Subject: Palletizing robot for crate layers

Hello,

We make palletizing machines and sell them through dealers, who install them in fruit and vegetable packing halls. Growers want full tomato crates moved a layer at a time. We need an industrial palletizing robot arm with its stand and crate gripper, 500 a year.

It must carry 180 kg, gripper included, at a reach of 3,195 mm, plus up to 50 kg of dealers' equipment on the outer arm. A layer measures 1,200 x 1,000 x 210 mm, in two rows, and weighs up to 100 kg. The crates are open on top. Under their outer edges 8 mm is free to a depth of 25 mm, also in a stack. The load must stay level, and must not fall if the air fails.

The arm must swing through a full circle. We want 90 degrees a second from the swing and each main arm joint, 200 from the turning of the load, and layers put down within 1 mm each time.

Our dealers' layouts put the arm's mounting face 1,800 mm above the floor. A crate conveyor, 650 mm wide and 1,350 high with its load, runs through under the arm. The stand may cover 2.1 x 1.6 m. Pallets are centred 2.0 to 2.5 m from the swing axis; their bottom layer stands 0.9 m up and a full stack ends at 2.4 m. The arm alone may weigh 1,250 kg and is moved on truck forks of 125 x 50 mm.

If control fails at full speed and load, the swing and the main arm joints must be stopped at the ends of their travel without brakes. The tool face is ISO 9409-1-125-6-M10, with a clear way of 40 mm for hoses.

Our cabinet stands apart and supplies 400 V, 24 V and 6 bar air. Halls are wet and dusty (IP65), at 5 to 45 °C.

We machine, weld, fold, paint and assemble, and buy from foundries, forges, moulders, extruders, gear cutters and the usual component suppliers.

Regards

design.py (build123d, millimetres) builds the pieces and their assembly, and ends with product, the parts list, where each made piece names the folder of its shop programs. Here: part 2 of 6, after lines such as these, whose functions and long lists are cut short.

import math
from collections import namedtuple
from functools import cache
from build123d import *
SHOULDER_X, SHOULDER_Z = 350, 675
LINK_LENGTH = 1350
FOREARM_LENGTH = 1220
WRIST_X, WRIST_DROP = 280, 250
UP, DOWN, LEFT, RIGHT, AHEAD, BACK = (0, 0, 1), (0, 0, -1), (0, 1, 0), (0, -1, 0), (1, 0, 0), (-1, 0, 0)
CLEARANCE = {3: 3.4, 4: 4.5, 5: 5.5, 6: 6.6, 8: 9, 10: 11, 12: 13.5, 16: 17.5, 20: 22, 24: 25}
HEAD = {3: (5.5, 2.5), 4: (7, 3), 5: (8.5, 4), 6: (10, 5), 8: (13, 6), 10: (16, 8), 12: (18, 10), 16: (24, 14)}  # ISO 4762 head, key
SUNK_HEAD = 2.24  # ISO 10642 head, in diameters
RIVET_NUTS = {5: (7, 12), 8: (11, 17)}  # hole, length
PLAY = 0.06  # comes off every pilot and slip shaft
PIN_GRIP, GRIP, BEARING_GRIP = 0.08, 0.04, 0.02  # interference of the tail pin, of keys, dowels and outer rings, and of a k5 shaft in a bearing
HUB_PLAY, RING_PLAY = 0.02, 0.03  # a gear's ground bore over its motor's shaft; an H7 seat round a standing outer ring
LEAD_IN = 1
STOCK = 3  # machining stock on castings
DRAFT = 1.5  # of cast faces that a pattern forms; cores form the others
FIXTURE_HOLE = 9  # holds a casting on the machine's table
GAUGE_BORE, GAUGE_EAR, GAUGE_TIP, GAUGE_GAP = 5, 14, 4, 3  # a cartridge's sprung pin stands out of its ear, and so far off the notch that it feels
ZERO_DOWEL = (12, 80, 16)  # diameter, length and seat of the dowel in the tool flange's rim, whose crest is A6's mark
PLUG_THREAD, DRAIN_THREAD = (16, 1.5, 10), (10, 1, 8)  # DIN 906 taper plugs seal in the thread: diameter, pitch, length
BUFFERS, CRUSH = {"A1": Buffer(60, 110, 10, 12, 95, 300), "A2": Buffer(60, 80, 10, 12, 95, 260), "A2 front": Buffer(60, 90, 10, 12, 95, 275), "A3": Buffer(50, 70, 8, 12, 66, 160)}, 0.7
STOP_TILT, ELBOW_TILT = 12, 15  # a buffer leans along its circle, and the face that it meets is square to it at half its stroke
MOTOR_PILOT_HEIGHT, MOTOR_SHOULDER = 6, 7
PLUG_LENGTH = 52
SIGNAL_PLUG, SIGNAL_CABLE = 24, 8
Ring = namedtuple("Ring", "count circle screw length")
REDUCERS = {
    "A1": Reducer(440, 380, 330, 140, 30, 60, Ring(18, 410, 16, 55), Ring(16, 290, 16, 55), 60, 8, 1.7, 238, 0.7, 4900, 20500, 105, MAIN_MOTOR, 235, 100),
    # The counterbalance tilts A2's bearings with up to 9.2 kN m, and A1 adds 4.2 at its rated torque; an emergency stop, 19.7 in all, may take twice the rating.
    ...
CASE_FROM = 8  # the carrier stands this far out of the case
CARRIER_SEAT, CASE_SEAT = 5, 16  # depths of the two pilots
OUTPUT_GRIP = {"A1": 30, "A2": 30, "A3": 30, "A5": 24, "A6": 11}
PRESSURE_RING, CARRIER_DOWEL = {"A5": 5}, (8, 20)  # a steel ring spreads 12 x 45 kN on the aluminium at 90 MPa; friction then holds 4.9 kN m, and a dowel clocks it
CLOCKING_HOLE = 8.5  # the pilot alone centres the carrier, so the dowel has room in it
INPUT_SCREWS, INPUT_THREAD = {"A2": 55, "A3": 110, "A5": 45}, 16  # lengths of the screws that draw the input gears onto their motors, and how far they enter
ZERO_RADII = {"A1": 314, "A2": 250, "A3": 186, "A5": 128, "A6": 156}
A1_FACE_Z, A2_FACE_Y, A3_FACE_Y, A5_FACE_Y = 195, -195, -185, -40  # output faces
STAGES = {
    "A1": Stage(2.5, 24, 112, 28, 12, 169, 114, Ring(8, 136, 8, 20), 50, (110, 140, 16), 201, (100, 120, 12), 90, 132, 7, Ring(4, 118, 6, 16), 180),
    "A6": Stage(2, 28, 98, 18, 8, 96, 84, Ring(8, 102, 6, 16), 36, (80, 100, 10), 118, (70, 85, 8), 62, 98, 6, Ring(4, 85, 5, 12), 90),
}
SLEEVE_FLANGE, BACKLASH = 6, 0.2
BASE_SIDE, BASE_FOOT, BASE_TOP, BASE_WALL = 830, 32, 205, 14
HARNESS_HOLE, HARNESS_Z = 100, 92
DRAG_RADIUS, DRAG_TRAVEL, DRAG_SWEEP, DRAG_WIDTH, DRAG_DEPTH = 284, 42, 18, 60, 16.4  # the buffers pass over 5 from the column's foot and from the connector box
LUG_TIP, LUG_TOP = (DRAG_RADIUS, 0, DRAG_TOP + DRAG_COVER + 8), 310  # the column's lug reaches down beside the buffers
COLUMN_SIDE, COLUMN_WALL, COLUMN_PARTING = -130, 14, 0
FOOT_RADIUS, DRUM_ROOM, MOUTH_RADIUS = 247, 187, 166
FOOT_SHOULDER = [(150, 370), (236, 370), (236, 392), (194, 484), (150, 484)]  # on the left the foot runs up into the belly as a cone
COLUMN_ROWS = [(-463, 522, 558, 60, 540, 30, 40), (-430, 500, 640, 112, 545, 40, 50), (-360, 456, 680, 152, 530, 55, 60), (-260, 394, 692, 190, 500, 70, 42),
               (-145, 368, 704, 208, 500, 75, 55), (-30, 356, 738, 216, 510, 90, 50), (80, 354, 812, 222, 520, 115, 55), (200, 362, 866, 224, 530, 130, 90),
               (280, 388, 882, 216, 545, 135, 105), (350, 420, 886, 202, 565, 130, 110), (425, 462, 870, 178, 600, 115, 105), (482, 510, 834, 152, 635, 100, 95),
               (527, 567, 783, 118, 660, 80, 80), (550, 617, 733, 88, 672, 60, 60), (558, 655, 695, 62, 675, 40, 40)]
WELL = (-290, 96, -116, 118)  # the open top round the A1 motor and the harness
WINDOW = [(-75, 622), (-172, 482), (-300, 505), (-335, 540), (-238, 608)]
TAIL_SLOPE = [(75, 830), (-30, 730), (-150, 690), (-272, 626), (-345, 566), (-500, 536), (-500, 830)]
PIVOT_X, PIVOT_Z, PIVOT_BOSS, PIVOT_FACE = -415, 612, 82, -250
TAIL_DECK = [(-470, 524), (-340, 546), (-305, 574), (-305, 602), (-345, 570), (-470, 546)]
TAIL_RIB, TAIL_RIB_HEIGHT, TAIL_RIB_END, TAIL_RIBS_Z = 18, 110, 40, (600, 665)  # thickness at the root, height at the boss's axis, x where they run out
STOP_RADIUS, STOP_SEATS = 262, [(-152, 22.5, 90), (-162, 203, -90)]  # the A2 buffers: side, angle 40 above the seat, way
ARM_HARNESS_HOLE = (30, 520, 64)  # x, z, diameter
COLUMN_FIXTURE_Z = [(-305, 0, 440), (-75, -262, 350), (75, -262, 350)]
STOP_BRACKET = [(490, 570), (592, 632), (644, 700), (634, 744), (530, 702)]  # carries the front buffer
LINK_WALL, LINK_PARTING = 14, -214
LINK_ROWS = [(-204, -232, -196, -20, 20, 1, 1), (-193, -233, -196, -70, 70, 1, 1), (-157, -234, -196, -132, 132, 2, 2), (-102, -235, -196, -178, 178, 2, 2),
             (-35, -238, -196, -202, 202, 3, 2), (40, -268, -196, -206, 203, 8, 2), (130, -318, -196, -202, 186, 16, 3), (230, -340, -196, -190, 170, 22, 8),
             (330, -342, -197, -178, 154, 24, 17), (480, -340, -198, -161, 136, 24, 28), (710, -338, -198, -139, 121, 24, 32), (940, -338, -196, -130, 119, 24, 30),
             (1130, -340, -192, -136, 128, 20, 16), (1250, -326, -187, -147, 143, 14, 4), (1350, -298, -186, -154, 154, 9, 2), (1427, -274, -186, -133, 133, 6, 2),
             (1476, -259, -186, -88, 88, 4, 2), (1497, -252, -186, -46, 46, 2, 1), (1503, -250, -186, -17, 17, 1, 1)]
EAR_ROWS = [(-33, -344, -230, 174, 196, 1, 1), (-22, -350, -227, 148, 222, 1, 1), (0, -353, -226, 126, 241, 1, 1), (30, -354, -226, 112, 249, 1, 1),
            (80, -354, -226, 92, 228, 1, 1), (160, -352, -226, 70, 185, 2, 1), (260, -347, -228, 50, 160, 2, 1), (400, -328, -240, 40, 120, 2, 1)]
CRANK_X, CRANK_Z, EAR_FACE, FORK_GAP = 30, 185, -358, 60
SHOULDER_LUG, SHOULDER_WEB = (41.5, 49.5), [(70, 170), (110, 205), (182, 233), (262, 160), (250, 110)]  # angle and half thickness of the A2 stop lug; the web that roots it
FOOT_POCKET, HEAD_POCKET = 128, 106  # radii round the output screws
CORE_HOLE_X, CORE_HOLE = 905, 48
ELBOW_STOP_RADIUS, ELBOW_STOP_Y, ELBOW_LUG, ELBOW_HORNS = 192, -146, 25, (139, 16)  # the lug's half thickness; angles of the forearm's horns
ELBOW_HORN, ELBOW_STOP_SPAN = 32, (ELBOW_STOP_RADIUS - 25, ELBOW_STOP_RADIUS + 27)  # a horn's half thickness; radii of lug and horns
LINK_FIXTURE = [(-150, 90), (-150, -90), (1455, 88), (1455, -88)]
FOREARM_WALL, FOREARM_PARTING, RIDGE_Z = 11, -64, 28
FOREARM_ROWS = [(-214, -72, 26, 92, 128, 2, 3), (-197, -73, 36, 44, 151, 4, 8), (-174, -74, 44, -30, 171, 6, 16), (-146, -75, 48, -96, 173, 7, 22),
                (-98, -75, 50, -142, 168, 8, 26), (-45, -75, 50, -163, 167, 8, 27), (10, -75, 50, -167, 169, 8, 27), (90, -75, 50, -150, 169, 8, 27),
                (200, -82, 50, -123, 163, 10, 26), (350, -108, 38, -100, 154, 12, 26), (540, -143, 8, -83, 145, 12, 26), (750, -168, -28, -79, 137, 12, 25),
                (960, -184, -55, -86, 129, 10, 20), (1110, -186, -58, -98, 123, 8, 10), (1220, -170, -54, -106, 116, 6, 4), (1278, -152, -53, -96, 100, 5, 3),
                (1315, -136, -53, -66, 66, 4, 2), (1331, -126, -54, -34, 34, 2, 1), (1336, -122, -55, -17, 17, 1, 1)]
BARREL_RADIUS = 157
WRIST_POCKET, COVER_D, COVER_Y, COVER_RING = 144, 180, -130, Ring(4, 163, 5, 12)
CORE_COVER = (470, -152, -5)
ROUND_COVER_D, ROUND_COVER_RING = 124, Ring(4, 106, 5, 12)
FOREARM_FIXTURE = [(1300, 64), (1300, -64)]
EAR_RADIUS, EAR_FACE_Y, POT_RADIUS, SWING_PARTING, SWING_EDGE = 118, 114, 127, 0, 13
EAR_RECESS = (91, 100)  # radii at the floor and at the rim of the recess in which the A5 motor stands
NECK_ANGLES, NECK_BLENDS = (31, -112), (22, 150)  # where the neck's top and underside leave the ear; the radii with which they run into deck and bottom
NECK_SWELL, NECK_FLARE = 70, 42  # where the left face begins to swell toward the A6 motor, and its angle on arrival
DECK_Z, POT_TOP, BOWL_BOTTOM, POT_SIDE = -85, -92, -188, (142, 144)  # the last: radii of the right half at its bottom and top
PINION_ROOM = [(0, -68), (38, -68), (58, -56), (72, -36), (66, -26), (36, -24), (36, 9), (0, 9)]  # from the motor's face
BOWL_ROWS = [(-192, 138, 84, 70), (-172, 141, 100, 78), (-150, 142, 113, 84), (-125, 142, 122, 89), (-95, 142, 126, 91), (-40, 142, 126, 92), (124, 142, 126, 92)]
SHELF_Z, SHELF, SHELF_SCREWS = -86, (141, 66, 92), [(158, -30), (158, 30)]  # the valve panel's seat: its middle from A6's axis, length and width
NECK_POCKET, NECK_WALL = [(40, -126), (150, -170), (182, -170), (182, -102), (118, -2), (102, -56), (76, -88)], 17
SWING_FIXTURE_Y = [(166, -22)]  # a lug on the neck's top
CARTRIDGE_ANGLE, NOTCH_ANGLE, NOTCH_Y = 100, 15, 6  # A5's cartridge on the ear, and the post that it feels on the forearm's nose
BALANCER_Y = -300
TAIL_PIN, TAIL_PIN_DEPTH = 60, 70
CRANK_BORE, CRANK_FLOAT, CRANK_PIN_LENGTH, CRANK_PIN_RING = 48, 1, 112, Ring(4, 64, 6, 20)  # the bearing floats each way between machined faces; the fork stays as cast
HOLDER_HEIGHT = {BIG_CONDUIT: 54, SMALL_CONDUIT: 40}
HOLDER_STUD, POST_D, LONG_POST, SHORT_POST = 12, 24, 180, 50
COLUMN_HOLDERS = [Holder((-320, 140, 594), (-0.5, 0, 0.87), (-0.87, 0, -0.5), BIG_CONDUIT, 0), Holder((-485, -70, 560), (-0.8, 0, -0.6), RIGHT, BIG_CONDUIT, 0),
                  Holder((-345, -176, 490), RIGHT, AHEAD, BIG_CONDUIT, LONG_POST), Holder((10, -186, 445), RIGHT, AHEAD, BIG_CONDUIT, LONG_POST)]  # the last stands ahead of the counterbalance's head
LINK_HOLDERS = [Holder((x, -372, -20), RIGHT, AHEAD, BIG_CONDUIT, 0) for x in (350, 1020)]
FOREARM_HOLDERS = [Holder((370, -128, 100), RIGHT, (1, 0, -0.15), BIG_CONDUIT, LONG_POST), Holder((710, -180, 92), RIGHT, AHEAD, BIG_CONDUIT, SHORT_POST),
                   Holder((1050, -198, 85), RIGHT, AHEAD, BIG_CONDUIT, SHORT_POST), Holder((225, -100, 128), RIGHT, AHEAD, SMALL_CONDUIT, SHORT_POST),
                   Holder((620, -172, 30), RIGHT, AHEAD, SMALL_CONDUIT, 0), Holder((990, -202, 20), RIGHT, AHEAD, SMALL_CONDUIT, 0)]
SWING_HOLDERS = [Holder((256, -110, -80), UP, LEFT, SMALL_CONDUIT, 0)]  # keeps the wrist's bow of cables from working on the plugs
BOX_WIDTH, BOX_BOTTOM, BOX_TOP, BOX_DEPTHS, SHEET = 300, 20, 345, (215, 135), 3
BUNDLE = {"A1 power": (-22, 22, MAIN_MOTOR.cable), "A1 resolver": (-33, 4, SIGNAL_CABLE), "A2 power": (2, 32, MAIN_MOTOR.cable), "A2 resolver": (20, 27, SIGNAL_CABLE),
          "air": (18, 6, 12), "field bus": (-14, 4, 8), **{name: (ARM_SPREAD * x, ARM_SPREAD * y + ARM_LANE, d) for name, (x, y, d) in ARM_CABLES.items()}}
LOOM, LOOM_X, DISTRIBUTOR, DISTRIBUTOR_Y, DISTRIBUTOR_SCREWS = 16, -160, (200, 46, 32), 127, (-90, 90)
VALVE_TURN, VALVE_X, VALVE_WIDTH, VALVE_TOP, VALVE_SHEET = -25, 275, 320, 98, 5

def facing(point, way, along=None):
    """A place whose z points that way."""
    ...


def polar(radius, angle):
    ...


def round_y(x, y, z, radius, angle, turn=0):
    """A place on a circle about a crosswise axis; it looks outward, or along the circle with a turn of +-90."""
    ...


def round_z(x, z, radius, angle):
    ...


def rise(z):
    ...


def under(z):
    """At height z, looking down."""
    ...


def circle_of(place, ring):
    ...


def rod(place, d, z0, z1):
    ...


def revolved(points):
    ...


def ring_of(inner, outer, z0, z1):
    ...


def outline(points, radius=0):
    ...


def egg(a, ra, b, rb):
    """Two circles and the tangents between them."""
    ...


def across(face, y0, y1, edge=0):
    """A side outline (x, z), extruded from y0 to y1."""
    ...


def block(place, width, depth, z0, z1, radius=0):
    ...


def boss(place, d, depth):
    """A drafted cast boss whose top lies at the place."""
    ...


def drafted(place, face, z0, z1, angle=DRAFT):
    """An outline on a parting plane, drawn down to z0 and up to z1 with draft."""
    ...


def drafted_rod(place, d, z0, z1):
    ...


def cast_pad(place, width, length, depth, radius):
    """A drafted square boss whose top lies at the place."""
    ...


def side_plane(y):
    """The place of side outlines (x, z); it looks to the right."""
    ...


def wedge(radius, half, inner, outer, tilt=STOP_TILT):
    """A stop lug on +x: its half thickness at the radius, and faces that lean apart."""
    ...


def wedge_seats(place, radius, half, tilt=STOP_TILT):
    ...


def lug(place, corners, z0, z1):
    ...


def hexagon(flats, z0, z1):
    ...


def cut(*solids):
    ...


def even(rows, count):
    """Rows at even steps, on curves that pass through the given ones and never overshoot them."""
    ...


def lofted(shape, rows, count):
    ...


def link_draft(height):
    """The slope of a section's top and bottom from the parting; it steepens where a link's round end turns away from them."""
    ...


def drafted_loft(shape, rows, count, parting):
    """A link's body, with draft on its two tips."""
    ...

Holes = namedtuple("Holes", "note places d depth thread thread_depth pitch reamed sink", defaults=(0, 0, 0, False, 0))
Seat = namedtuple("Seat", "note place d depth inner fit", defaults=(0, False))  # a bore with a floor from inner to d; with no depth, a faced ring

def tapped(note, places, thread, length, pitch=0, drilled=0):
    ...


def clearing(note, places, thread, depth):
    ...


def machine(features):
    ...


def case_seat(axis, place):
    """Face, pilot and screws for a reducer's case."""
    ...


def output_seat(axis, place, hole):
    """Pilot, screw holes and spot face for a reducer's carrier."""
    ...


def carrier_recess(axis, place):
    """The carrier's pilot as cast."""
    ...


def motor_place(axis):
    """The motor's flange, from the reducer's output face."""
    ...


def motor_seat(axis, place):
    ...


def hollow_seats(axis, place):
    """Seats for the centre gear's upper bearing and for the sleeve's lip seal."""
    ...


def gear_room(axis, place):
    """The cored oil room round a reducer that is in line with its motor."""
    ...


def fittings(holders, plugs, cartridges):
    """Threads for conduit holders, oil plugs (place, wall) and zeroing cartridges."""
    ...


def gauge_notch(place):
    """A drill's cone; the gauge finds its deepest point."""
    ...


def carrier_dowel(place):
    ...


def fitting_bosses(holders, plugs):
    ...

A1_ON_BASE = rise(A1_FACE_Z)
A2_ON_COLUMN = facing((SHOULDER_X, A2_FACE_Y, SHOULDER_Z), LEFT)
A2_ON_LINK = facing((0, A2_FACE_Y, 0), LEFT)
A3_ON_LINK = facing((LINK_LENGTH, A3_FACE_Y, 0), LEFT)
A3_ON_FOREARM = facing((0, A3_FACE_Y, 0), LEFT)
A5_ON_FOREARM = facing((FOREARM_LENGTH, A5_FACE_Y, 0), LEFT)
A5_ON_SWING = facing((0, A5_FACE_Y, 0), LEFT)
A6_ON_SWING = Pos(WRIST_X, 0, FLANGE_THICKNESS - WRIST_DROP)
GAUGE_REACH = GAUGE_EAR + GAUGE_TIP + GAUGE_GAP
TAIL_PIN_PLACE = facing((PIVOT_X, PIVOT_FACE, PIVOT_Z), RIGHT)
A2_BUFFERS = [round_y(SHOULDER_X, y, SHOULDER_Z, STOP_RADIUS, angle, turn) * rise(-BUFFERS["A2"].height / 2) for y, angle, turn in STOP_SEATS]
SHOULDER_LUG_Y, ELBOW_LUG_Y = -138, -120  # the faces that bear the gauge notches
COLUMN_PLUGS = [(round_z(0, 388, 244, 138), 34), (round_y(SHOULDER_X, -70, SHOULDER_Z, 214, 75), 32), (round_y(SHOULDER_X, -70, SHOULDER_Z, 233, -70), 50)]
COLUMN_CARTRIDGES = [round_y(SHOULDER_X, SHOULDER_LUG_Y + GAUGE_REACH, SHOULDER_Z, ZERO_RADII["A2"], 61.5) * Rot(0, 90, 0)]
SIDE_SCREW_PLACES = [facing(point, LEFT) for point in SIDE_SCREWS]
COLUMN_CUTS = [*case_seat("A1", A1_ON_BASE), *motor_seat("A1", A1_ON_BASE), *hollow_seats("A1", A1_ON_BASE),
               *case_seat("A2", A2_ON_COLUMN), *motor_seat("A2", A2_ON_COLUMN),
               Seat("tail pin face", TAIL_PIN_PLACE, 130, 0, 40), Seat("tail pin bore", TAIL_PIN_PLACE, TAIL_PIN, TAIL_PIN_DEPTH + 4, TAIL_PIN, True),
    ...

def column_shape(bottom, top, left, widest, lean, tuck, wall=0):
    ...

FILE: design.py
@cache
def column_casting():
    r, s = REDUCERS["A1"], STAGES["A1"]
    sole, roof, pad = (A1_FACE_Z + z for z in (r.flange_to - STOCK, s.bearing_at, r.motor_at))
    motor = A1_ON_BASE * motor_place("A1")
    a2_pad = REDUCERS["A2"].motor_at
    with BuildPart() as foot:
        add(revolved([(0, sole), (FOOT_RADIUS, sole), (FOOT_RADIUS, 312), (238, 326), (238, 394), (186, pad - 8), (0, pad - 1)]).rotate(Axis.Z, -90))
        fillet(foot.edges().filter_by(GeomType.CIRCLE).filter_by_position(Axis.Z, 390, 400), 22)
        cut(*(block(round_z(0, 298, FOOT_RADIUS, 20 * k), 44, 42, -32, 5, 6) for k in range(1, r.case_ring.count)))
    with BuildPart() as mouth:
        with BuildSketch(Plane.XZ.offset(-(A2_FACE_Y + a2_pad - 4))):
            add(egg((SHOULDER_X, SHOULDER_Z), MOUTH_RADIUS - 8, (SHOULDER_X - 82, SHOULDER_Z - 57), 92))
        with BuildSketch(Plane.XZ.offset(-240)):
            add(egg((SHOULDER_X, SHOULDER_Z), MOUTH_RADIUS + 4, (SHOULDER_X - 118, SHOULDER_Z - 82), 78))
        loft()
    with BuildPart() as room:
        add(lofted(lambda *row: column_shape(*row, COLUMN_WALL), COLUMN_ROWS[1:11], 13))
        add(block(Pos(-10, 0), 816, 600, pad - 3, 900), mode=Mode.INTERSECT)
        cut(rod(A2_ON_COLUMN, 2 * (DRUM_ROOM + COLUMN_WALL), 0, a2_pad - 12), across(egg((SHOULDER_X, SHOULDER_Z), MOUTH_RADIUS + 12, (SHOULDER_X - 106, SHOULDER_Z - 76), 96), 0, 300),
            block(Pos(SHOULDER_X, 0), 170, 600, SHOULDER_Z + 100, 900))
        cut(across(outline(TAIL_DECK, 6), -300, 300))
    with BuildPart() as rib:
        with BuildSketch():
            Polygon((PIVOT_X, COLUMN_SIDE + 2), (PIVOT_X, COLUMN_SIDE - TAIL_RIB_HEIGHT), (TAIL_RIB_END, COLUMN_SIDE + 2), align=None)
        extrude(amount=TAIL_RIB, both=True)
        add(drafted(side_plane(COLUMN_SIDE + 2), rectangle(999, TAIL_RIB), 0, TAIL_RIB_HEIGHT + 9), mode=Mode.INTERSECT)
    with BuildPart() as column:
        add(drafted_loft(column_shape, COLUMN_ROWS, 30, COLUMN_PARTING))
        with BuildSketch(Plane.XZ):
            Polygon(*FOOT_SHOULDER, align=None)
        revolve(axis=Axis.Z, revolution_arc=180)
        cut(across(outline(TAIL_SLOPE, 20), -60, 300))
        cut(room.part)
        cut(block(Pos((WELL[0] + WELL[1]) / 2, (WELL[2] + WELL[3]) / 2), WELL[1] - WELL[0], WELL[3] - WELL[2], pad - 6, 950, 26),
            block(Pos(WELL[0], 0), 76, 150, 530, 950, 26))
        cut(across(outline(WINDOW, 10), 100, 300), mouth.part)
        add(foot.part)
        barrel = drafted_rod(TAIL_PIN_PLACE, 2 * PIVOT_BOSS + 6, -215, -4)
        add(barrel.fillet(16, barrel.edges().filter_by(GeomType.CIRCLE)))
        add([rise(z) * rib.part for z in TAIL_RIBS_Z])
        add([block(motor, 196, 196, -12, STOCK, 14), rod(A1_ON_BASE, 144, r.motor_at - 20, r.motor_at + STOCK), rod(TAIL_PIN_PLACE, 120, -10, STOCK),
             drafted_rod(A2_ON_COLUMN * under(REDUCERS["A2"].flange_to), REDUCERS["A2"].flange + 9, -20, STOCK), cast_pad(A2_ON_COLUMN * rise(a2_pad + STOCK), 196, 196, 13, 14)])
        # Stop lugs, fixture lugs and the ear of the zeroing cartridge
        for inner, low in ((FOOT_RADIUS - 12, sole + 8), (FOOT_RADIUS + 9, LUG_TIP[2])):
            add(lug(Pos(), wedge(DRAG_RADIUS, 36, inner, ZERO_RADII["A1"] + 9), low, LUG_TOP) & rod(Rot(0, 0, 180), 2 * ZERO_RADII["A1"], 0, LUG_TOP))
        add([*(block(Pos(x, y + 22), 40, 76, 328, 348, 14) for x, y, _ in COLUMN_FIXTURE_Z[1:]), across(outline(STOP_BRACKET, 12), -128, -85),
             block(A2_BUFFERS[1] * Pos(7, 0), 76, 64, -90, 0, 8), block(COLUMN_CARTRIDGES[0] * Pos(20, 0), 70, 30, -GAUGE_EAR, 0, 10)])
        add([block(A2_BUFFERS[0] * Pos(16, 0), 88, 60, -46, 0, 8), *(boss(place, 16, 16) for place in SIDE_SCREW_PLACES), *fitting_bosses(COLUMN_HOLDERS, COLUMN_PLUGS),
             boss(Pos(COLUMN_FIXTURE_Z[0]), 17, 17)])
        pilot, step = r.body / 2 - STOCK, A1_FACE_Z + r.flange_to + CASE_SEAT
        cut(revolved([(0, 200), (pilot, 200), (pilot, step - 5), (pilot + 5, step), (pilot + 5, 322), (222, 344), (222, 384), (204, roof), (55, roof), (55, pad + 9), (0, pad + 9)]),
            gear_room("A2", A2_ON_COLUMN), A2_ON_COLUMN * revolved([(150, 90), (DRUM_ROOM, 98), (DRUM_ROOM, 200), (170, 216), (125, 216), (125, 190)]),
            TAIL_PIN_PLACE * revolved([(0, 9), (TAIL_PIN / 2 - STOCK, 9), (TAIL_PIN / 2 - STOCK, -TAIL_PIN_DEPTH), (57, -88), (57, -190), (32, -202), (32, -220), (0, -220)]))
        # Ways for the pinion, the arm's harness and the A2 motor's leads
        cut(rod(motor, 84, -45, 9), rod(facing((ARM_HARNESS_HOLE[0], COLUMN_SIDE, ARM_HARNESS_HOLE[1]), RIGHT), ARM_HARNESS_HOLE[2], -30, 5),
            rod(facing((215, 82, 640), BACK), 60, 0, 100))
    return column.part


@cache
def make_column():
    with BuildPart() as column:
        add(column_casting())
        machine(COLUMN_CUTS)
    return column.part


CRANK_PIN_PLACE = facing((CRANK_X, EAR_FACE, CRANK_Z), RIGHT)
ELBOW_STOP, SHOULDER_STOP = facing((LINK_LENGTH, 0, 0), LEFT, BACK), facing((0, 0, 0), LEFT) * Rot(0, 0, -SHOULDER_LUG[0])
A3_BUFFERS = wedge_seats(ELBOW_STOP * rise(ELBOW_STOP_Y), ELBOW_STOP_RADIUS, ELBOW_LUG, ELBOW_TILT)
LINK_EARTH = A2_ON_LINK * under(STOCK - OUTPUT_GRIP["A2"]) * Pos(73, 0)
LINK_CUTS = [*output_seat("A2", A2_ON_LINK, 110), *output_seat("A3", A3_ON_LINK, 70),
             Seat("crank pin face", CRANK_PIN_PLACE, 96, 0, 20), Seat("crank pin bore", CRANK_PIN_PLACE, CRANK_BORE, CRANK_PIN_LENGTH + 2, CRANK_BORE, True),
             tapped("crank pin screws", circle_of(CRANK_PIN_PLACE, CRANK_PIN_RING), 6, 15), tapped("buffers", A3_BUFFERS, BUFFERS["A3"].stud, 14),
             gauge_notch(SHOULDER_STOP * Pos(ZERO_RADII["A2"], 0, SHOULDER_LUG_Y)), gauge_notch(ELBOW_STOP * Pos(ZERO_RADII["A3"], 0, ELBOW_LUG_Y)),
             tapped("earth", [LINK_EARTH], 6, 14), *fittings(LINK_HOLDERS, [], []), Holes("fixture", [facing((x, -180, z), LEFT) for x, z in LINK_FIXTURE], FIXTURE_HOLE, 95)]


def link_shape(outer, inner, low, high, outer_crown, inner_crown, wall=0):
    outer, inner, low, high = outer + wall, inner - wall, low + wall, high - wall
    y, z, crown = min(LINK_PARTING - wall, inner - 8), (low + high) / 2, (inner - outer) * (high - low) / 6000
    middle, slope = y + 0.4 * (outer - y), link_draft(high - low)
    edge = [(outer, (y - outer) * slope + crown, 22), (middle, (y - middle) * slope, 50), (y, 0, 0), (inner, (inner - y) * slope, 9)]
    return [*((y, low + drop, blend) for y, drop, blend in edge), (inner + inner_crown, z, 110), *((y, high - drop, blend) for y, drop, blend in edge[::-1]), (outer - outer_crown, z, 110)]


def ear_shape(outer, inner, low, high, outer_crown, inner_crown):
    y, z, crown = (outer + inner) / 2, (low + high) / 2, (inner - outer) * (high - low) / 4500
    return [(outer, low + crown, 22), (y, low, 50), (inner, low + crown, 9), (inner + inner_crown, z, 110),
            (inner, high - crown, 9), (y, high, 50), (outer, high - crown, 22), (outer - outer_crown, z, 110)]


def pocket(x, floor, radius, tail, tail_radius, wall=0):
    """A drafted, egg-shaped pocket in the link arm's outer side, or the wall round it, which opens to the hollow at its tail."""
    with BuildPart() as part:
        for y, draft in ((floor + 2 * wall, wall * 0.75), (-380, wall + 20)):
            with BuildSketch(Plane.XZ.offset(-y)):
                add(egg((x, 0), radius + draft, (x + tail, -20), tail_radius + draft))
        loft()
        if wall:
            cut(block(Pos(x + 2 * tail, -300), 2.1 * abs(tail), 300, -200, 200))
    return part.part


@cache
def link_arm_casting():
    pockets = [(0, A2_FACE_Y - OUTPUT_GRIP["A2"] + 3, FOOT_POCKET, 125, 62), (LINK_LENGTH, A3_FACE_Y - OUTPUT_GRIP["A3"] + 3, HEAD_POCKET, -135, 52)]
    with BuildPart() as link:
        add(drafted_loft(link_shape, LINK_ROWS, 36, LINK_PARTING))
        add(lofted(ear_shape, EAR_ROWS, 18))
        add(drafted(side_plane(LINK_PARTING), outline(SHOULDER_WEB, 12), -15, 20))
        rows = [(60, -277, -212, -202, 150, 8, 2), (130, -316, -212, -200, 152, 16, 3), *LINK_ROWS[7:13], (1250, -324, -202, -145, 141, 14, 4), (1290, -313, -202, -149, 146, 12, 3)]
        cut(lofted(lambda *row: link_shape(*row, LINK_WALL), rows, 18) - [pocket(*sizes, LINK_WALL) for sizes in pockets])
        add([rod(place, REDUCERS[axis].carrier + 24, -12, CARRIER_SEAT + STOCK) for axis, place in (("A2", A2_ON_LINK), ("A3", A3_ON_LINK))])
        cut(*(pocket(*sizes) for sizes in pockets))
        for axis, place, hole in (("A2", A2_ON_LINK, 120), ("A3", A3_ON_LINK, 80)):
            circle, grip = REDUCERS[axis].output_ring.circle, OUTPUT_GRIP[axis]
            add(place * ring_of(circle - 44, circle + 26, -grip - STOCK, -grip + 6))
            cut(rod(place, hole, -40, 12), carrier_recess(axis, place))
        # The fork for the counterbalance's rod, and the core hole
        fork = [(-90, 100), (55, 122), (112, 160), (215, 200), (215, 300), (-90, 300)]
        cut(across(outline(fork, 20), BALANCER_Y - FORK_GAP / 2, BALANCER_Y + FORK_GAP / 2), rod(facing((CORE_HOLE_X, -230, 0), LEFT), CORE_HOLE, 0, 90))
        # Stop lugs for A2 and A3; a crushing buffer gives 50 and 125 MPa at their roots
        add([drafted(SHOULDER_STOP * rise(LINK_PARTING), outline(wedge(STOP_RADIUS, SHOULDER_LUG[1], STOP_RADIUS - 31, STOP_RADIUS + 29), 5), 0, SHOULDER_LUG_Y - LINK_PARTING),
             lug(ELBOW_STOP, wedge(ELBOW_STOP_RADIUS, ELBOW_LUG, *ELBOW_STOP_SPAN, ELBOW_TILT), -190, ELBOW_LUG_Y),
             boss(CRANK_PIN_PLACE * rise(STOCK), 84, 16), *fitting_bosses(LINK_HOLDERS, [])])
        cut(rod(CRANK_PIN_PLACE, CRANK_BORE - 2 * STOCK, -CRANK_PIN_LENGTH - 4, 9))
    return link.part


@cache
def make_link_arm():
    with BuildPart() as link:
        add(link_arm_casting())
        machine(LINK_CUTS)
    return link.part


WRIST_COVER_PLACE = facing((FOREARM_LENGTH, COVER_Y, 0), RIGHT)
CORE_COVER_PLACE = facing(CORE_COVER, RIGHT)
LOAD_PADS = [Pos(-150, -12, 180), Pos(190, -14, 172)]  # take the 50 kg extra load
FOREARM_PLUGS = [(round_y(0, -102, 0, BARREL_RADIUS + 5, angle), 36) for angle in (60, -75)]
FOREARM_CARTRIDGES = [facing((0, ELBOW_LUG_Y + GAUGE_REACH, 0), LEFT) * Pos(*polar(ZERO_RADII["A3"], 124))]
NOTCH_AT = Vector(FOREARM_LENGTH, 0) + Vector(polar(ZERO_RADII["A5"], NOTCH_ANGLE))
WRIST_NOTCH = facing((NOTCH_AT.X, NOTCH_Y, NOTCH_AT.Y), LEFT)
FOREARM_CUTS = [*case_seat("A3", A3_ON_FOREARM), *motor_seat("A3", A3_ON_FOREARM), *output_seat("A5", A5_ON_FOREARM, 40),
                Seat("wrist cover face", WRIST_COVER_PLACE, COVER_D + 2, 0, WRIST_POCKET - 10), Seat("core cover face", CORE_COVER_PLACE, ROUND_COVER_D + 12, 0, 70),
                tapped("cover screws", circle_of(WRIST_COVER_PLACE, COVER_RING) + circle_of(CORE_COVER_PLACE, ROUND_COVER_RING), 5, 12),
                tapped("load pads", [place * Pos(0, y) for place in LOAD_PADS for y in (-30, 30)], 8, 12),
                *fittings(FOREARM_HOLDERS, FOREARM_PLUGS, FOREARM_CARTRIDGES), gauge_notch(WRIST_NOTCH),
                Holes("carrier dowel", [carrier_dowel(A5_ON_FOREARM)], CARRIER_DOWEL[0], CARRIER_DOWEL[1] / 2 + 2, reamed=True),
                Holes("fixture", [*(facing((x, -50, z), LEFT) for x, z in FOREARM_FIXTURE), *FOREARM_CARTRIDGES], FIXTURE_HOLE, 96)]


def forearm_shape(right, left, low, high, right_ridge, left_ridge, wall=0):
    right, left, low, high = right + wall, left - wall, low + wall, high - wall
    y, slope, ridge = (right + left) / 2 if wall else FOREARM_PARTING, link_draft(high - low), (low + high) / 2 + RIDGE_Z * (high - low) / 500
    edge = [(side, abs(side - FOREARM_PARTING) * slope, blend) for side, blend in ((right, 18), (y, 0), (left, 14))]
    return [*((y, low + drop, blend) for y, drop, blend in edge), (left + left_ridge, ridge, 6), *((y, high - drop, blend) for y, drop, blend in edge[::-1]), (right - right_ridge, ridge, 30)]


@cache
def forearm_casting():
    r, floor = REDUCERS["A3"], A5_FACE_Y - OUTPUT_GRIP["A5"]
    with BuildPart() as forearm:
        add(drafted_loft(forearm_shape, FOREARM_ROWS, 38, FOREARM_PARTING))
        rows = [(80, -73, 48, -152, 165, 8, 26), (200, -82, 50, -123, 156, 10, 26), *FOREARM_ROWS[9:14], (1160, -179, -58, -102, 119, 7, 6)]
        cut(lofted(lambda *row: forearm_shape(*row, FOREARM_WALL), rows, 15) - [rod(A3_ON_FOREARM, 292, 0, 300), rod(A5_ON_FOREARM, 208, -200, 0)])
        add([rod(A3_ON_FOREARM, 2 * BARREL_RADIUS, r.flange_to - STOCK, 135), cast_pad(A3_ON_FOREARM * rise(r.motor_at + STOCK), 196, 196, 53, 14),
             boss(A5_ON_FOREARM * rise(CARRIER_SEAT + STOCK), REDUCERS["A5"].carrier + 24, 30), boss(CORE_COVER_PLACE * rise(STOCK), ROUND_COVER_D + 4, 38)])
        # Stop horns for A3, each webbed to the barrel (130 MPa under a crushing buffer), and the post of A5's gauge notch
        for angle in ELBOW_HORNS:
            add([lug(facing((0, 0, 0), LEFT) * Rot(0, 0, -angle), wedge(ELBOW_STOP_RADIUS, ELBOW_HORN, *ELBOW_STOP_SPAN, ELBOW_TILT), -168, FOREARM_PARTING - 1),
                 block(round_y(0, -95, 0, ELBOW_STOP_RADIUS, angle), 58, 34, -42, 0, 8)])
        root = NOTCH_AT - Vector(polar(26, NOTCH_ANGLE))
        add([drafted(side_plane(FOREARM_PARTING), egg(root, 22, NOTCH_AT, 15), -14, 14), drafted_rod(WRIST_NOTCH, 24, FOREARM_PARTING - NOTCH_Y, 0)])
        add([block(FOREARM_CARTRIDGES[0] * Rot(0, 0, -56) * Pos(12, 0), 56, 30, -GAUGE_EAR, 0, 10),
             *(block(place, 44, 88, -24, 0, 12) for place in LOAD_PADS), *fitting_bosses(FOREARM_HOLDERS, FOREARM_PLUGS)])
        depth = floor - COVER_Y
        cut(gear_room("A3", A3_ON_FOREARM), rod(CORE_COVER_PLACE, 80, -50, 9),
            WRIST_COVER_PLACE * revolved([(0, -depth - 40), (25, -depth - 40), (25, -depth - 2), (38, -depth - 2), (40, STOCK - depth), (WRIST_POCKET / 2, STOCK - depth),
                                          (WRIST_POCKET / 2 + 1, STOCK), (COVER_D / 2 + 3, STOCK), (COVER_D / 2 + 6, 80), (0, 80)]))
        cut(rod(facing((1090, -100, 0), AHEAD), 44, 0, 75), carrier_recess("A5", A5_ON_FOREARM), across(egg((-26, 16), 118, (-148, 114), 32), -48, 28))
    return forearm.part


@cache
def make_forearm():
    with BuildPart() as forearm:
        add(forearm_casting())
        machine(FOREARM_CUTS)
    return forearm.part


# A6 is filled to its port, which wets 12 of the spur gears' 18; it drains from its reducer's case
SWING_PLUGS = [*((round_y(0, 56, 0, EAR_RADIUS + 1, angle), 34) for angle in (140, -140)), (round_z(WRIST_X, -115, 147, -90), 38)]
ZERO_DOWEL_Z = 12
SWING_SIDE = A5_FACE_Y + REDUCERS["A5"].flange_to - STOCK  # the right face of ear and neck
VALVE_PLACE = Pos(WRIST_X, 0) * Rot(0, 0, VALVE_TURN)
EAR_CARTRIDGE = Vector(polar(ZERO_RADII["A5"], CARTRIDGE_ANGLE))
SWING_CARTRIDGES = [facing((EAR_CARTRIDGE.X, NOTCH_Y + GAUGE_REACH, EAR_CARTRIDGE.Y), LEFT), Pos(WRIST_X, -ZERO_RADII["A6"], ZERO_DOWEL_Z + ZERO_DOWEL[0] / 2 + GAUGE_REACH - WRIST_DROP)]
SWING_CUTS = [*case_seat("A5", A5_ON_SWING), *motor_seat("A5", A5_ON_SWING), *case_seat("A6", A6_ON_SWING), *motor_seat("A6", A6_ON_SWING), *hollow_seats("A6", A6_ON_SWING),
              *fittings(SWING_HOLDERS, SWING_PLUGS, SWING_CARTRIDGES), tapped("fixture", [VALVE_PLACE * Pos(*p, SHELF_Z) for p in SHELF_SCREWS], 8, 25),
              Holes("fixture", [*(facing((x, SWING_SIDE + GAUGE_EAR, z), LEFT) for x, z in SWING_FIXTURE_Y), SWING_CARTRIDGES[0], SWING_CARTRIDGES[1] * under(-GAUGE_EAR)], FIXTURE_HOLE, 16)]


def swing_plan(z, radius, offset, bulge):
    """A level section of the left half: the ear's face sweeps out to the bulge, which runs on into the pot."""
    front, back = math.degrees(math.asin((radius - bulge) / offset)), -EAR_RADIUS - 10
    round_motor = [Vector(WRIST_X, offset) + Vector(polar(bulge, angle)) for angle in (90 + NECK_FLARE, 90, front)]
    round_pot = [Vector(WRIST_X, 0) + Vector(polar(radius, angle)) for angle in (front, front / 2, 0)]
    knee = round_motor[0].X - (round_motor[0].Y - EAR_FACE_Y) / math.tan(math.radians(NECK_FLARE))
    with BuildLine() as plan:
        Polyline(round_pot[-1], (back, 0), (back, EAR_FACE_Y), (NECK_SWELL, EAR_FACE_Y))
        Bezier((NECK_SWELL, EAR_FACE_Y), (knee, EAR_FACE_Y), round_motor[0])
        ThreePointArc(*round_motor)
        Line(round_motor[-1], round_pot[0])
        ThreePointArc(*round_pot)
    return rise(z) * plan.wire()


def swing_profile(y):
    """The side outline at y: ear, neck, deck and bottom. Ear and neck have draft."""
    radius, front = EAR_RADIUS - (y - SWING_SIDE) * math.tan(math.radians(DRAFT)), 2 * WRIST_X
    upper, lower = (Vector(polar(radius, angle)) for angle in NECK_ANGLES)
    knees = [(p.X + (p.Y - z) * p.Y / p.X, z) for p, z in ((upper, DECK_Z), (lower, BOWL_BOTTOM))]
    with BuildSketch() as sketch:
        with BuildLine():
            ThreePointArc(upper, (-radius, 0), lower)
            Polyline(lower, knees[1], (front, BOWL_BOTTOM), (front, DECK_Z), knees[0], upper)
        make_face()
        for knee, blend in zip(knees, NECK_BLENDS):
            fillet(sketch.vertices().sort_by_distance(knee)[0], blend)
    return side_plane(y) * sketch.face().outer_wire()

@cache
def swing_frame_casting():
    a5, a6, s = REDUCERS["A5"], REDUCERS["A6"], STAGES["A6"]
    floor, (inner, outer) = A5_ON_SWING * rise(a5.motor_at + STOCK), EAR_RECESS
    depth, pilot, step = EAR_FACE_Y - floor.position.Y, a6.body / 2 - STOCK, a6.flange_to + CASE_SEAT
    skin = Solid.make_loft([swing_plan(*row) for row in even(BOWL_ROWS, 14)])
    profile = Solid.make_loft([swing_profile(y) for y in (SWING_SIDE, 240)], ruled=True)
    with BuildPart() as pot:
        with BuildSketch(Plane.XZ) as side:
            Polygon((0, BOWL_BOTTOM), (POT_SIDE[0], BOWL_BOTTOM), (POT_SIDE[1], POT_TOP), (0, POT_TOP), align=None)
            fillet(side.vertices().sort_by(Axis.X)[-2:], 7)
        revolve(axis=Axis.Z)
        cut(block(Pos(0, SWING_SIDE + 100), 400, 200, BOWL_BOTTOM, POT_TOP))
    with BuildPart() as hollow:
        add(across(outline(NECK_POCKET, 8), 0, 200) & Pos(0, -NECK_WALL) * skin)
        cut(rod(A6_ON_SWING, 2 * POT_SIDE[1], 0, 300))
    with BuildPart() as swing:
        add(skin & profile)
        fillet([e for e in swing.edges() if (e @ 0.5).Y > SWING_SIDE + 1 and all(solid.shell().distance_to(e @ 0.5) < 0.01 for solid in (skin, profile))], SWING_EDGE)
        cut(floor * revolved([(0, 0), (inner, 0), (2 * outer - inner, 2 * depth), (0, 2 * depth)]), hollow.part)
        add([Pos(WRIST_X, 0) * pot.part, rod(A6_ON_SWING, 2 * POT_RADIUS, a6.flange_to - STOCK, 56), rod(A6_ON_SWING, 114, a6.motor_at - 10, a6.motor_at + STOCK)])
        add([block(VALVE_PLACE * Pos(SHELF[0], 0), *SHELF[1:], SHELF_Z - 20, SHELF_Z, 12), *fitting_bosses(SWING_HOLDERS, SWING_PLUGS)])
        # Ears for A5's cartridge and for the fixture; A6's cartridge hangs outside the reducer's flange
        for tip, angle in ((EAR_CARTRIDGE, CARTRIDGE_ANGLE), (Vector(SWING_FIXTURE_Y[0]), NECK_ANGLES[0])):
            add(drafted(side_plane(SWING_SIDE), egg(tip - Vector(polar(14, angle)), 19, tip, 14), -GAUGE_EAR, 0))
        add([block(SWING_CARTRIDGES[1] * Pos(0, 3), 36, 36, -GAUGE_EAR, 0, 4), block(SWING_CARTRIDGES[1] * Pos(0, 16), 28, 10, -4, 14, 3), block(SWING_CARTRIDGES[1] * Pos(0, 23), 28, 24, 11, 36, 3)])
        cut(gear_room("A5", A5_ON_SWING), A6_ON_SWING * revolved([(0, 0), (pilot, 0), (pilot, step - 5), (pilot + 5, step), (pilot + 5, 60), (120, 72), (120, s.bearing_at - 8),
                                                                  (112, s.bearing_at), (39, s.bearing_at), (39, 160), (0, 160)]))
        cut(A6_ON_SWING * motor_place("A6") * revolved(PINION_ROOM))
    return swing.part


@cache
def make_swing_frame():
    with BuildPart() as swing:
        add(swing_frame_casting())
        machine(SWING_CUTS)
    return swing.part


# ================================================================ servo motor, bought as one unit; z = 0 is the flange's face, the shaft points to -z
def motor_outline(side, diagonal):
    a, b = side / 2, diagonal / math.sqrt(2) - side / 2
    return outline([(a, b), (b, a), (-b, a), (-a, b), (-a, -b), (-b, -a), (b, -a), (a, -b)], 5)


def motor_sockets(m):
    """Mouths of the power and the resolver socket; they look toward the flange."""
    return [Pos(m.body / 2 + 22, side * 24, m.length + m.cap - 46) * Rot(180, 0, 0) for side in (1, -1)]


def motor_stack(m):
    """Stator bore and outside, ends of the stator, seats of the two bearings."""
    return round(m.body * 0.52), m.body - 14, (34, m.length - 62), (4, m.length - 18)


@cache
def make_motor_housing(m):
    _, stator, _, (front, rear) = motor_stack(m)
    diagonal, seat, end = m.circle - HEAD[m.screw][0] - 5, m.shaft + 22, m.length + m.cap
    with BuildPart() as housing:
        extrude(motor_outline(m.flange, m.corner), amount=m.plate)
        extrude(motor_outline(m.body, diagonal), amount=m.length - 52)
        extrude(motor_outline(m.body - 4, diagonal - 4), amount=m.length - 50)
        extrude(rise(m.length - 50) * motor_outline(m.body, diagonal), amount=50)
        chamfer(housing.edges().group_by(Axis.Z)[-1], 3)
        extrude(rise(m.length) * motor_outline(m.body * 0.8, diagonal * 0.84), amount=m.cap)
        fillet(housing.edges().group_by(Axis.Z)[-1], 4)
        add([rod(Pos(), m.pilot - PLAY, -MOTOR_PILOT_HEIGHT, 0), rod(Pos(), 34, end, end + 4)])
        for socket, d in zip(motor_sockets(m), (m.plug, SIGNAL_PLUG)):
            add([block(socket * Pos(-16, 0), 60, d + 2, -40, -14, 6), rod(socket, d - 2, -14, 0)])
            cut(rod(socket, d - 8, -12, 1))
        cut(revolved([(0, -9), (m.shaft / 2 + 5, -9), (m.shaft / 2 + 5, front), (seat / 2 + 6, front), (seat / 2 + 6, front + 14), (stator / 2, front + 14), (stator / 2, rear - 2),
                      (seat / 2 + 6, rear - 2), (seat / 2 + 6, rear + 12), (seat / 2, rear + 12), (seat / 2, m.length + 4), (32, m.length + 4), (32, end - 5), (0, end - 5)]),
            ring_of(m.pilot - 3.2, m.pilot + 2, -4.4, -1.6))
        cut(*(rod(place, CLEARANCE[m.screw], -1, m.plate + 1) for place in circle_of(Pos(), Ring(4, m.circle, m.screw, 0))))
    return housing.part


@cache
def make_motor_stator(m):
    bore, outside, (z0, z1), _ = motor_stack(m)
    with BuildPart() as stator:
        add(ring_of(bore + 8, outside - 10, z0 - 13, z1 + 13))
        fillet(stator.edges().filter_by(GeomType.CIRCLE), 5)
        add(ring_of(bore, outside, z0, z1))
    return stator.part


def key_place(m):
    return Pos(m.shaft / 2 - 0.1 * m.key[1], 0, 5 + m.key[2] / 2 - m.shaft_length)


def keyway_top(m):
    return m.shaft / 2 + 0.4 * m.key[1] + 0.2


@cache
def make_key(m, less=0):
    """DIN 6885 A; its P9 keyway in the shaft is a little narrower."""
    with BuildPart() as key:
        with BuildSketch(Plane.YZ):
            SlotOverall(m.key[2], m.key[0] - less, rotation=90)
        extrude(amount=m.key[1] / 2, both=True)
    return key.part


@cache
def make_motor_rotor(m):
    """Shaft with magnets, brake disc and resolver rotor."""
    bore, _, (z0, z1), (front, rear) = motor_stack(m)
    with BuildPart() as rotor:
        add(rod(Pos(), m.shaft, -m.shaft_length, 0))
        chamfer(rotor.edges().sort_by(Axis.Z)[0], LEAD_IN)
        add([rod(Pos(), m.shaft + 8, -MOTOR_SHOULDER, rear + 14), rod(Pos(), m.shaft + 14, front + 12, rear), rod(Pos(), bore - 2, z0, z1),
             rod(Pos(), bore + 14, rear - 29, rear - 25), rod(Pos(), 16, rear, m.length + 26), rod(Pos(), 34, m.length + 7, m.length + 23)])
        cut(key_place(m) * make_key(m, GRIP), rod(Pos(), m.end_screw, -m.shaft_length, 20 - m.shaft_length))
    return rotor.part


@cache
def make_motor_bearing(m):
    with BuildPart() as bearing:
        add(ring_of(m.shaft + 8, m.shaft + 34, 0, 12))
        cut(*(ring_of(m.shaft + 15, m.shaft + 28, z, z + 1) for z in (0, 11)))
    return bearing.part


@cache
def make_motor_brake(m):
    """Magnet body with its coil and sprung armature."""
    _, outside, _, (_, rear) = motor_stack(m)
    with BuildPart() as brake:
        add(ring_of(m.shaft + 22, outside - 16, rear - 24.7, rear - 2))
        cut(ring_of(outside - 24, outside, rear - 20, rear - 19))
    return brake.part


@cache
def make_motor_resolver(m):
    return ring_of(35, 64, m.length + 4, m.length + 24)


@cache
def make_motor_plug(d):
    """Keyed round plug with its coupling nut; its cable leaves along z."""
    with BuildPart() as plug:
        add([rod(Pos(), d - 8, -10, 0), rod(Pos(), d, 0, 20), rod(Pos(), d - 4, 20, PLUG_LENGTH), hexagon(d - 3, PLUG_LENGTH - 14, PLUG_LENGTH - 4)])
    return plug.part


# ================================================================ cycloidal reducer, bought as one unit
def reducer_stack(r):
    """Faces between which the discs lie, width of a main bearing, width of the first-stage gears."""
    return round(r.length * 0.4), round(r.length * 0.78), round(r.length * 0.16), round(r.length * 0.12)


def seal_width(r):
    """An oil room of 3 at least lies between the output seal and the bearing."""
    z0, _, width, _ = reducer_stack(r)
    return min(12, z0 - width - CASE_FROM - 3)


def drain_port(r):
    """An upright reducer drains from its lowest point, just above the output seal."""
    z = CASE_FROM + seal_width(r) + 1.5
    return round_z(0, z, (r.flange if z > r.flange_from else r.body) / 2, 180)


def output_thread(axis):
    return REDUCERS[axis].output_ring.length - OUTPUT_GRIP[axis] - PRESSURE_RING.get(axis, 0) + 4


def input_nose(axis):
    """The face on which a coaxial input gear's screw bears."""
    r = REDUCERS[axis]
    return r.motor_at - r.motor.shaft_length - INPUT_SCREWS[axis] + INPUT_THREAD


def pin_circle(r):
    return r.carrier / 2 + 3


def race(r):
    return r.carrier + round((r.body - r.carrier) * 0.6)


def eccentric(r):
    return 2 * round(r.carrier * (0.065 if r.bore else 0.085))


def input_pitch(r):
    return r.crank_circle / (1 + r.spur)


def input_shaft(r):
    return r.bore + 10 if r.bore else round(input_pitch(r)) - 1


def crank_places(r):
    return [Pos(*polar(r.crank_circle / 2, 120 * k)) for k in range(3)]


def reducer_ratio(r):
    return 1 + r.pins * r.spur


@cache
def make_reducer_case(r):
    z0, z1, _, _ = reducer_stack(r)
    a, b, p = race(r) / 2, (r.body - PLAY) / 2, pin_circle(r)
    groove = r.flange_to + 7
    with BuildPart() as case:
        add(revolved([(a, CASE_FROM), (b - 2, CASE_FROM), (b, CASE_FROM + 2), (b, r.length - 2), (b - 2, r.length), (a, r.length), (a, z1), (p + 0.8, z1), (p + 0.8, z0), (a, z0)]))
        add(ring_of(r.body - 8, r.flange, r.flange_from, r.flange_to))
        add([rod(Pos(*polar(p, 360 * k / r.pins)), r.pin, z0, z1) for k in range(r.pins)])
        cut(ring_of(r.body - 4.8, r.body + 2, groove - 2.1, groove + 2.1),
            *(rod(place, CLEARANCE[r.case_ring.screw], r.flange_from, r.flange_to) for place in circle_of(Pos(), r.case_ring)))
        if r.bore:
            cut(rod(drain_port(r), DRAIN_THREAD[0], -DRAIN_THREAD[2] - 1, 1), rod(drain_port(r), 3, -30, 0))
    return case.part


@cache
def make_reducer_carrier(axis):
    """Output flange and hold flange, joined by three posts that pass through the discs."""
    r, s = REDUCERS[axis], STAGES.get(axis)
    z0, z1, _, _ = reducer_stack(r)
    with BuildPart() as carrier:
        add(rod(Pos(), r.carrier - PLAY, 0, z0))
        chamfer(carrier.edges().sort_by(Axis.Z)[0], LEAD_IN)
        add([rod(Pos(), r.carrier - PLAY, z1, r.length), *(rod(Rot(0, 0, 60) * place, eccentric(r) - 2 * r.throw - 1, z0, z1) for place in crank_places(r))])
        cut(*(rod(place, eccentric(r) - 8, z0 * 0.6, r.length) for place in crank_places(r)), rod(Pos(), input_shaft(r) + 0.2, z0 - 4, r.length),
            *(rod(place, r.output_ring.screw, 0, output_thread(axis)) for place in circle_of(Pos(), r.output_ring)))
        if axis in PRESSURE_RING:
            cut(rod(carrier_dowel(Pos()), CLOCKING_HOLE, 0, CARRIER_DOWEL[1] / 2 + 1))
        if s:
            seat = s.sleeve_at + SLEEVE_FLANGE
            cut(rod(Pos(), r.bore + PLAY, 0, z0), rod(Pos(), s.sleeve_flange + 1, 0, seat))
            cut(ring_of(r.bore, r.bore + 3.2, seat + 3.6, seat + 6.4), *(rod(place, s.sleeve_ring.screw, seat, s.sleeve_at + s.sleeve_ring.length + 2) for place in circle_of(Pos(), s.sleeve_ring)))
    return carrier.part


@cache
def make_main_bearing(r):
    """Outer ring and ball row of an angular-contact bearing; the balls run on the carrier."""
    width, inner, outer = reducer_stack(r)[2], r.carrier / 2, race(r) / 2
    ball = (outer - inner) * 0.42
    with BuildPart() as bearing:
        with BuildSketch(Plane.XZ):
            Polygon((outer - 1.5, 0), (outer, 0), (outer, width), (inner + ball * 0.8, width), align=None)
            with Locations((inner + ball, width / 2)):
                Circle(ball)
        revolve(axis=Axis.Z)
    return bearing.part


@cache
def make_cycloid_disc(r):
    """One lobe fewer than the case has pins."""
    def flank(t):
        centre = Vector(polar(pin_circle(r), t)) - Vector(polar(r.throw, r.pins * t))
        normal = Vector(polar(pin_circle(r), t)) - Vector(polar(r.throw * r.pins, r.pins * t))
        return centre - normal.normalized() * (r.pin / 2 + 0.15)

    z0, z1, _, _ = reducer_stack(r)
    lobe = 360 / (r.pins - 1)
    with BuildPart() as disc:
        with BuildSketch():
            add(Face(Wire([Edge.make_spline([flank(lobe * (k + i / 12)) for i in range(13)]) for k in range(r.pins - 1)])))
            Circle(input_shaft(r) / 2 + r.throw + 2, mode=Mode.SUBTRACT)
            with PolarLocations(r.crank_circle / 2, 6):
                Circle(eccentric(r) / 2, mode=Mode.SUBTRACT)
        extrude(amount=(z1 - z0) / 2 - 0.4)
    return disc.part


@cache
def make_crankshaft(r):
    """Two opposed eccentrics and the spur gear, which is drawn at its pitch circle"""
    z0, z1, _, width = reducer_stack(r)
    middle = (z0 + z1) / 2
    with BuildPart() as crank:
        add([rod(Pos(), eccentric(r) - 8.1, z0 * 0.6 + 0.2, r.length + 2), rod(Pos(r.throw, 0), eccentric(r) - 0.1, z0 + 0.1, middle - 0.1),
             rod(Pos(-r.throw, 0), eccentric(r) - 0.1, middle + 0.1, z1 - 0.1), rod(Pos(), r.crank_circle - input_pitch(r) - 0.2, r.length + 1, r.length + 1 + width)])
    return crank.part


@cache
def make_input_gear(axis):
    """The reducer's input: hollow with a flange for the centre gear, or keyed and screwed straight to the motor."""
    r, s = REDUCERS[axis], STAGES.get(axis)
    z0, _, _, width = reducer_stack(r)
    m, top = r.motor, r.length + 1 + width
    with BuildPart() as gear:
        add([rod(Pos(), input_shaft(r), z0 - 3.9 if s else input_nose(axis), top + 2), rod(Pos(), input_pitch(r), r.length + (0.1 if s else 1), top + 2)])
        if s:
            add([rod(Pos(), s.ring.circle + 2 * s.ring.screw, top + 1, s.wheel_at), rod(Pos(), s.wheel_bore - PLAY, s.wheel_at, s.bearing_at),
                 rod(Pos(), s.bearing[0] + BEARING_GRIP, s.bearing_at, s.bearing_at + s.bearing[2] - 1)])
            cut(rod(Pos(), r.bore + 2, 0, r.motor_at), *(rod(place, s.ring.screw, top + 1, s.wheel_at) for place in circle_of(Pos(), s.ring)))
        else:
            end = r.motor_at - m.shaft_length
            add([rod(Pos(), input_pitch(r) + 4, top + 2, end - 4), rod(Pos(), m.shaft + 18, end - 6, r.motor_at - MOTOR_SHOULDER)])
            cut(rod(Pos(), m.shaft + HUB_PLAY, end - 1, r.motor_at), block(Pos(keyway_top(m) / 2, 0), keyway_top(m), m.key[0], end - 1, r.motor_at), rod(Pos(), CLEARANCE[m.end_screw], 0, end))
    return gear.part


# ================================================================ standard parts
@cache
def make_screw(d, length):
    """ISO 4762."""
    with BuildPart() as screw:
        add([rod(Pos(), d, -length, 0), rod(Pos(), HEAD[d][0], 0, d)])
        chamfer(screw.edges().sort_by(Axis.Z)[-1], d / 10)
        chamfer(screw.edges().sort_by(Axis.Z)[0], 0.5)
        cut(hexagon(HEAD[d][1], 0.45 * d, d))
    return screw.part


@cache
def make_sunk_screw(d, length):
    """ISO 10642."""
    head = SUNK_HEAD * d / 2
    with BuildPart() as screw:
        add(revolved([(0, -length), (d / 2 - 0.5, -length), (d / 2, 0.5 - length), (d / 2, d / 2 - head), (head, 0), (0, 0)]))
        cut(hexagon(0.6 * d, -0.45 * d, 0))
    return screw.part


@cache
def make_bolt(d, length):
    """ISO 4017."""
    with BuildPart() as bolt:
        add(hexagon(1.5 * d, 0, 0.625 * d))
        add(revolved([(0, 0), (d, 0), (d, 0.48 * d), (0.74 * d, 0.625 * d), (0, 0.625 * d)]), mode=Mode.INTERSECT)
        add(rod(Pos(), d, -length, 0))
    return bolt.part


@cache
def make_nut(d, flats, height):
    with BuildPart() as nut:
        add(hexagon(flats, 0, height))
        cut(rod(Pos(), d, 0, height))
    return nut.part


@cache
def make_set_screw(d, length):
    """Its brass tip spares the thread that it bears on."""
    with BuildPart() as screw:
        add(rod(Pos(), d, -length, 0))
        chamfer(screw.edges().sort_by(Axis.Z)[0], d / 10)
        cut(hexagon(d / 2, -0.75 * d, 0))
    return screw.part


@cache
def make_rivet_nut(d):
    hole, length = RIVET_NUTS[d]
    return ring_of(d, hole, -length, 0)  # without the bulge that setting raises behind the wall


@cache
def make_grommet(hole, bore, wall):
    """A lip on each side of a wall whose outer face is z = 0."""
    with BuildPart() as grommet:
        add(ring_of(bore, hole + 5, -wall - 3, 3))
        fillet(grommet.edges().filter_by(GeomType.CIRCLE), 2)
        cut(ring_of(hole, hole + 10, -wall, 0))
    return grommet.part


@cache
def make_cable_entry():
    """A grommet closed by a membrane that grips each cable; it is split, so that cables go in with their plugs on."""
    with BuildPart() as entry:
        add([make_grommet(HARNESS_HOLE, 84, BASE_WALL + SHEET), rod(Pos(), 90, -12, -8)])
        cut(*(rod(Pos(y, x), d, -13, -7) for x, y, d in BUNDLE.values()))
    return entry.part


@cache
def make_washer(inner, outer, thickness):
    return ring_of(inner, outer, 0, thickness)


@cache
def make_dowel(d, length):
    return revolved([(0, 0), (d / 2 - 1, 0), (d / 2, 1), (d / 2, length - 1), (d / 2 - 1, length), (0, length)])


@cache
def make_relieved_pin(d, length):
    """Its upper half locates across x only, so the distance to the round pin may stray."""
    with BuildPart() as pin:
        add([make_dowel(d, length), rod(Pos(), d + GRIP, 2, length / 2 - 2)])
        cut(*(block(Pos(side * 0.8 * d, 0), d, d, length / 2 - 1, length) for side in (1, -1)))
    return pin.part


@cache
def make_o_ring(bore, cord):
    with BuildPart() as ring:
        Torus((bore + cord) / 2, cord / 2)
    return ring.part


@cache
def make_lip_seal(shaft, outside, width):
    """The open side looks to +z; the lip is drawn free, under the shaft's size."""
    a, b = shaft / 2, outside / 2
    lip = a - 0.12 * (b - a)
    return revolved([(a + 1, 0), (b, 0), (b, width), (b - 1.5, width), (b - 1.5, 2.5), (a + 2.5, 2.5), (a + 2.5, width - 1), (lip, width - 1), (lip, width - 3)])


@cache
def make_output_seal(r):
    return make_lip_seal(r.carrier - PLAY, race(r), seal_width(r))


@cache
def make_u_cup(inner, outer, width):
    a, b = inner / 2, outer / 2
    return revolved([(a, 0), (b, 0), (b + 0.35, width - 2), (b + 0.35, width), (b - 1, width), ((a + b) / 2, width / 2), (a + 1, width), (a - 0.35, width), (a - 0.35, width - 2)])


@cache
def make_bearing_ring(size, outer):
    """One ring of a rolling bearing; the inner one carries the rolling elements."""
    bore, outside, width = size
    section_height = outside - bore
    with BuildPart() as ring:
        if outer:
            add(ring_of(outside - 0.56 * section_height / 2, outside, 0, width))
            cut(ring_of(bore, outside - 0.2 * section_height, 0.2 * width, 0.8 * width))
        else:
            add([ring_of(bore, bore + 0.28 * section_height, 0, width), ring_of(bore + 1, outside - 0.2 * section_height - 0.1, 0.2 * width + 0.05, 0.8 * width - 0.05)])
    return ring.part


@cache
def make_screw_plug(d, collar, key):
    """DIN 908."""
    with BuildPart() as plug:
        add([rod(Pos(), d, -12, 0), rod(Pos(), collar, 0, 3)])
        cut(hexagon(key, -4.5, 3))
    return plug.part


@cache
def make_taper_plug(d, _, length):
    """DIN 906, drawn at its mean diameter"""
    with BuildPart() as plug:
        add(rod(Pos(), d, -length, 0))
        chamfer(plug.edges().sort_by(Axis.Z)[0], d / 20)
        cut(hexagon(d / 2, -length / 2, 0))
    return plug.part


@cache
def make_grease_nipple():
    """DIN 71412 A."""
    with BuildPart() as nipple:
        add([revolved([(0, -6), (3, -6), (3, 3), (2.2, 5), (2.2, 6.5), (3.2, 8), (2, 10.5), (0, 10.5)]), hexagon(7, 0, 3)])
    return nipple.part


@cache
def make_e_clip():
    """DIN 6799, for a groove of 4."""
    with BuildPart() as clip:
        add(ring_of(4, 9, 0, 0.7))
        cut(block(Pos(4, 0), 8, 3.3, 0, 1))
    return clip.part


@cache
def make_buffer(b):
    with BuildPart() as buffer:
        add(rod(Pos(), b.d, 0, b.height))
        fillet(buffer.edges().sort_by(Axis.Z)[-1], b.d / 8)
        add(rod(Pos(), b.stud, -b.length, 0))
    return buffer.part


CLIP_EYE = facing((0, LOOM, LOOM / 2 + 1.6), AHEAD)


@cache
def make_p_clip():
    """Its screw stands at the origin; the loom runs along x."""
    with BuildPart() as clip:
        add([rod(CLIP_EYE, LOOM + 3, -6, 6), block(Pos(0, LOOM / 2 - 3), 12, LOOM + 6, 0, 1.5)])
        cut(rod(CLIP_EYE, LOOM, -7, 7), rod(Pos(), 5.3, 0, 2))
    return clip.part


@cache
def make_holder(conduit):
    """A hinged conduit holder on a stud; the conduit runs along x."""
    height = HOLDER_HEIGHT[conduit]
    run = facing((0, 0, height), AHEAD)
    with BuildPart() as holder:
        add([rod(run, conduit + 22, -17, 17), block(Pos(), 30, 34, 0, height - conduit / 2, 5), block(Pos(), 26, conduit + 40, height - 10, height + 10, 4), rod(Pos(), HOLDER_STUD, -18, 0)])
        cut(rod(run, conduit + 1, -20, 20))
    return holder.part


@cache
def make_fitting(thread, length, flats, d, height, bore):
    """A gland, coupling or valve: thread, hexagon and nose."""
    with BuildPart() as fitting:
        add([rod(Pos(), thread, -length, 0), hexagon(flats, 0, 7), rod(Pos(), d, 7, height)])
        chamfer(fitting.edges().sort_by(Axis.Z)[-1], 1.5)
        if bore:
            cut(rod(Pos(), bore, -length, height))
    return fitting.part


# ================================================================ turned pieces: steps (diameter, length) from z = 0, outside and inside
# grooves: (floor diameter, from, to, inside); threads: (male, d, pitch, from, to); ground: (d, from, to, inside); spanner flats: (across, from, to)
Turned = namedtuple("Turned", "outside inside grooves threads ground holes edge flats", defaults=((), (), (), (), (), 0.8, ()))


def contour(steps, edge, inside=False):
    """Points (r, z) along the steps, with every outer corner broken."""
    sign, points, z = -1 if inside else 1, [], 0
    for k, (d, length) in enumerate(steps):
        r = d / 2
        first = d and (k == 0 or sign * (d - steps[k - 1][0]) > 2.2 * edge)
        last = d and (k == len(steps) - 1 or sign * (d - steps[k + 1][0]) > 2.2 * edge)
        points += [(r - sign * edge, z), (r, z + edge)] if first else [(r, z)]
        z += length
        points += [(r, z - edge), (r - sign * edge, z)] if last else [(r, z)]
    return points


def turned(t):
    length = sum(step[1] for step in t.outside)
    with BuildPart() as part:
        add(revolved(contour(t.outside, t.edge) + contour(t.inside or [(0, length)], t.edge, True)[::-1]))
        for d, z0, z1, inside in t.grooves:
            cut(rod(Pos(), d, z0, z1) if inside else ring_of(d, d + 40, z0, z1))
        if t.flats:
            cut(*(block(Pos(side * (t.flats[0] / 2 + 5), 0), 10, 40, *t.flats[1:]) for side in (1, -1)))
        machine(t.holes)
    return part.part


def sleeve_sizes(axis):
    r, s = REDUCERS[axis], STAGES[axis]
    length = r.motor_at + 8 - s.sleeve_at
    return Turned([(s.sleeve_flange, SLEEVE_FLANGE), (r.bore, length - SLEEVE_FLANGE)], [(s.sleeve_bore, length)], edge=1.5, ground=[(r.bore, SLEEVE_FLANGE, length, False)],
                  holes=[clearing("flange screws", circle_of(under(0), s.sleeve_ring), s.sleeve_ring.screw, SLEEVE_FLANGE + 0.5)])
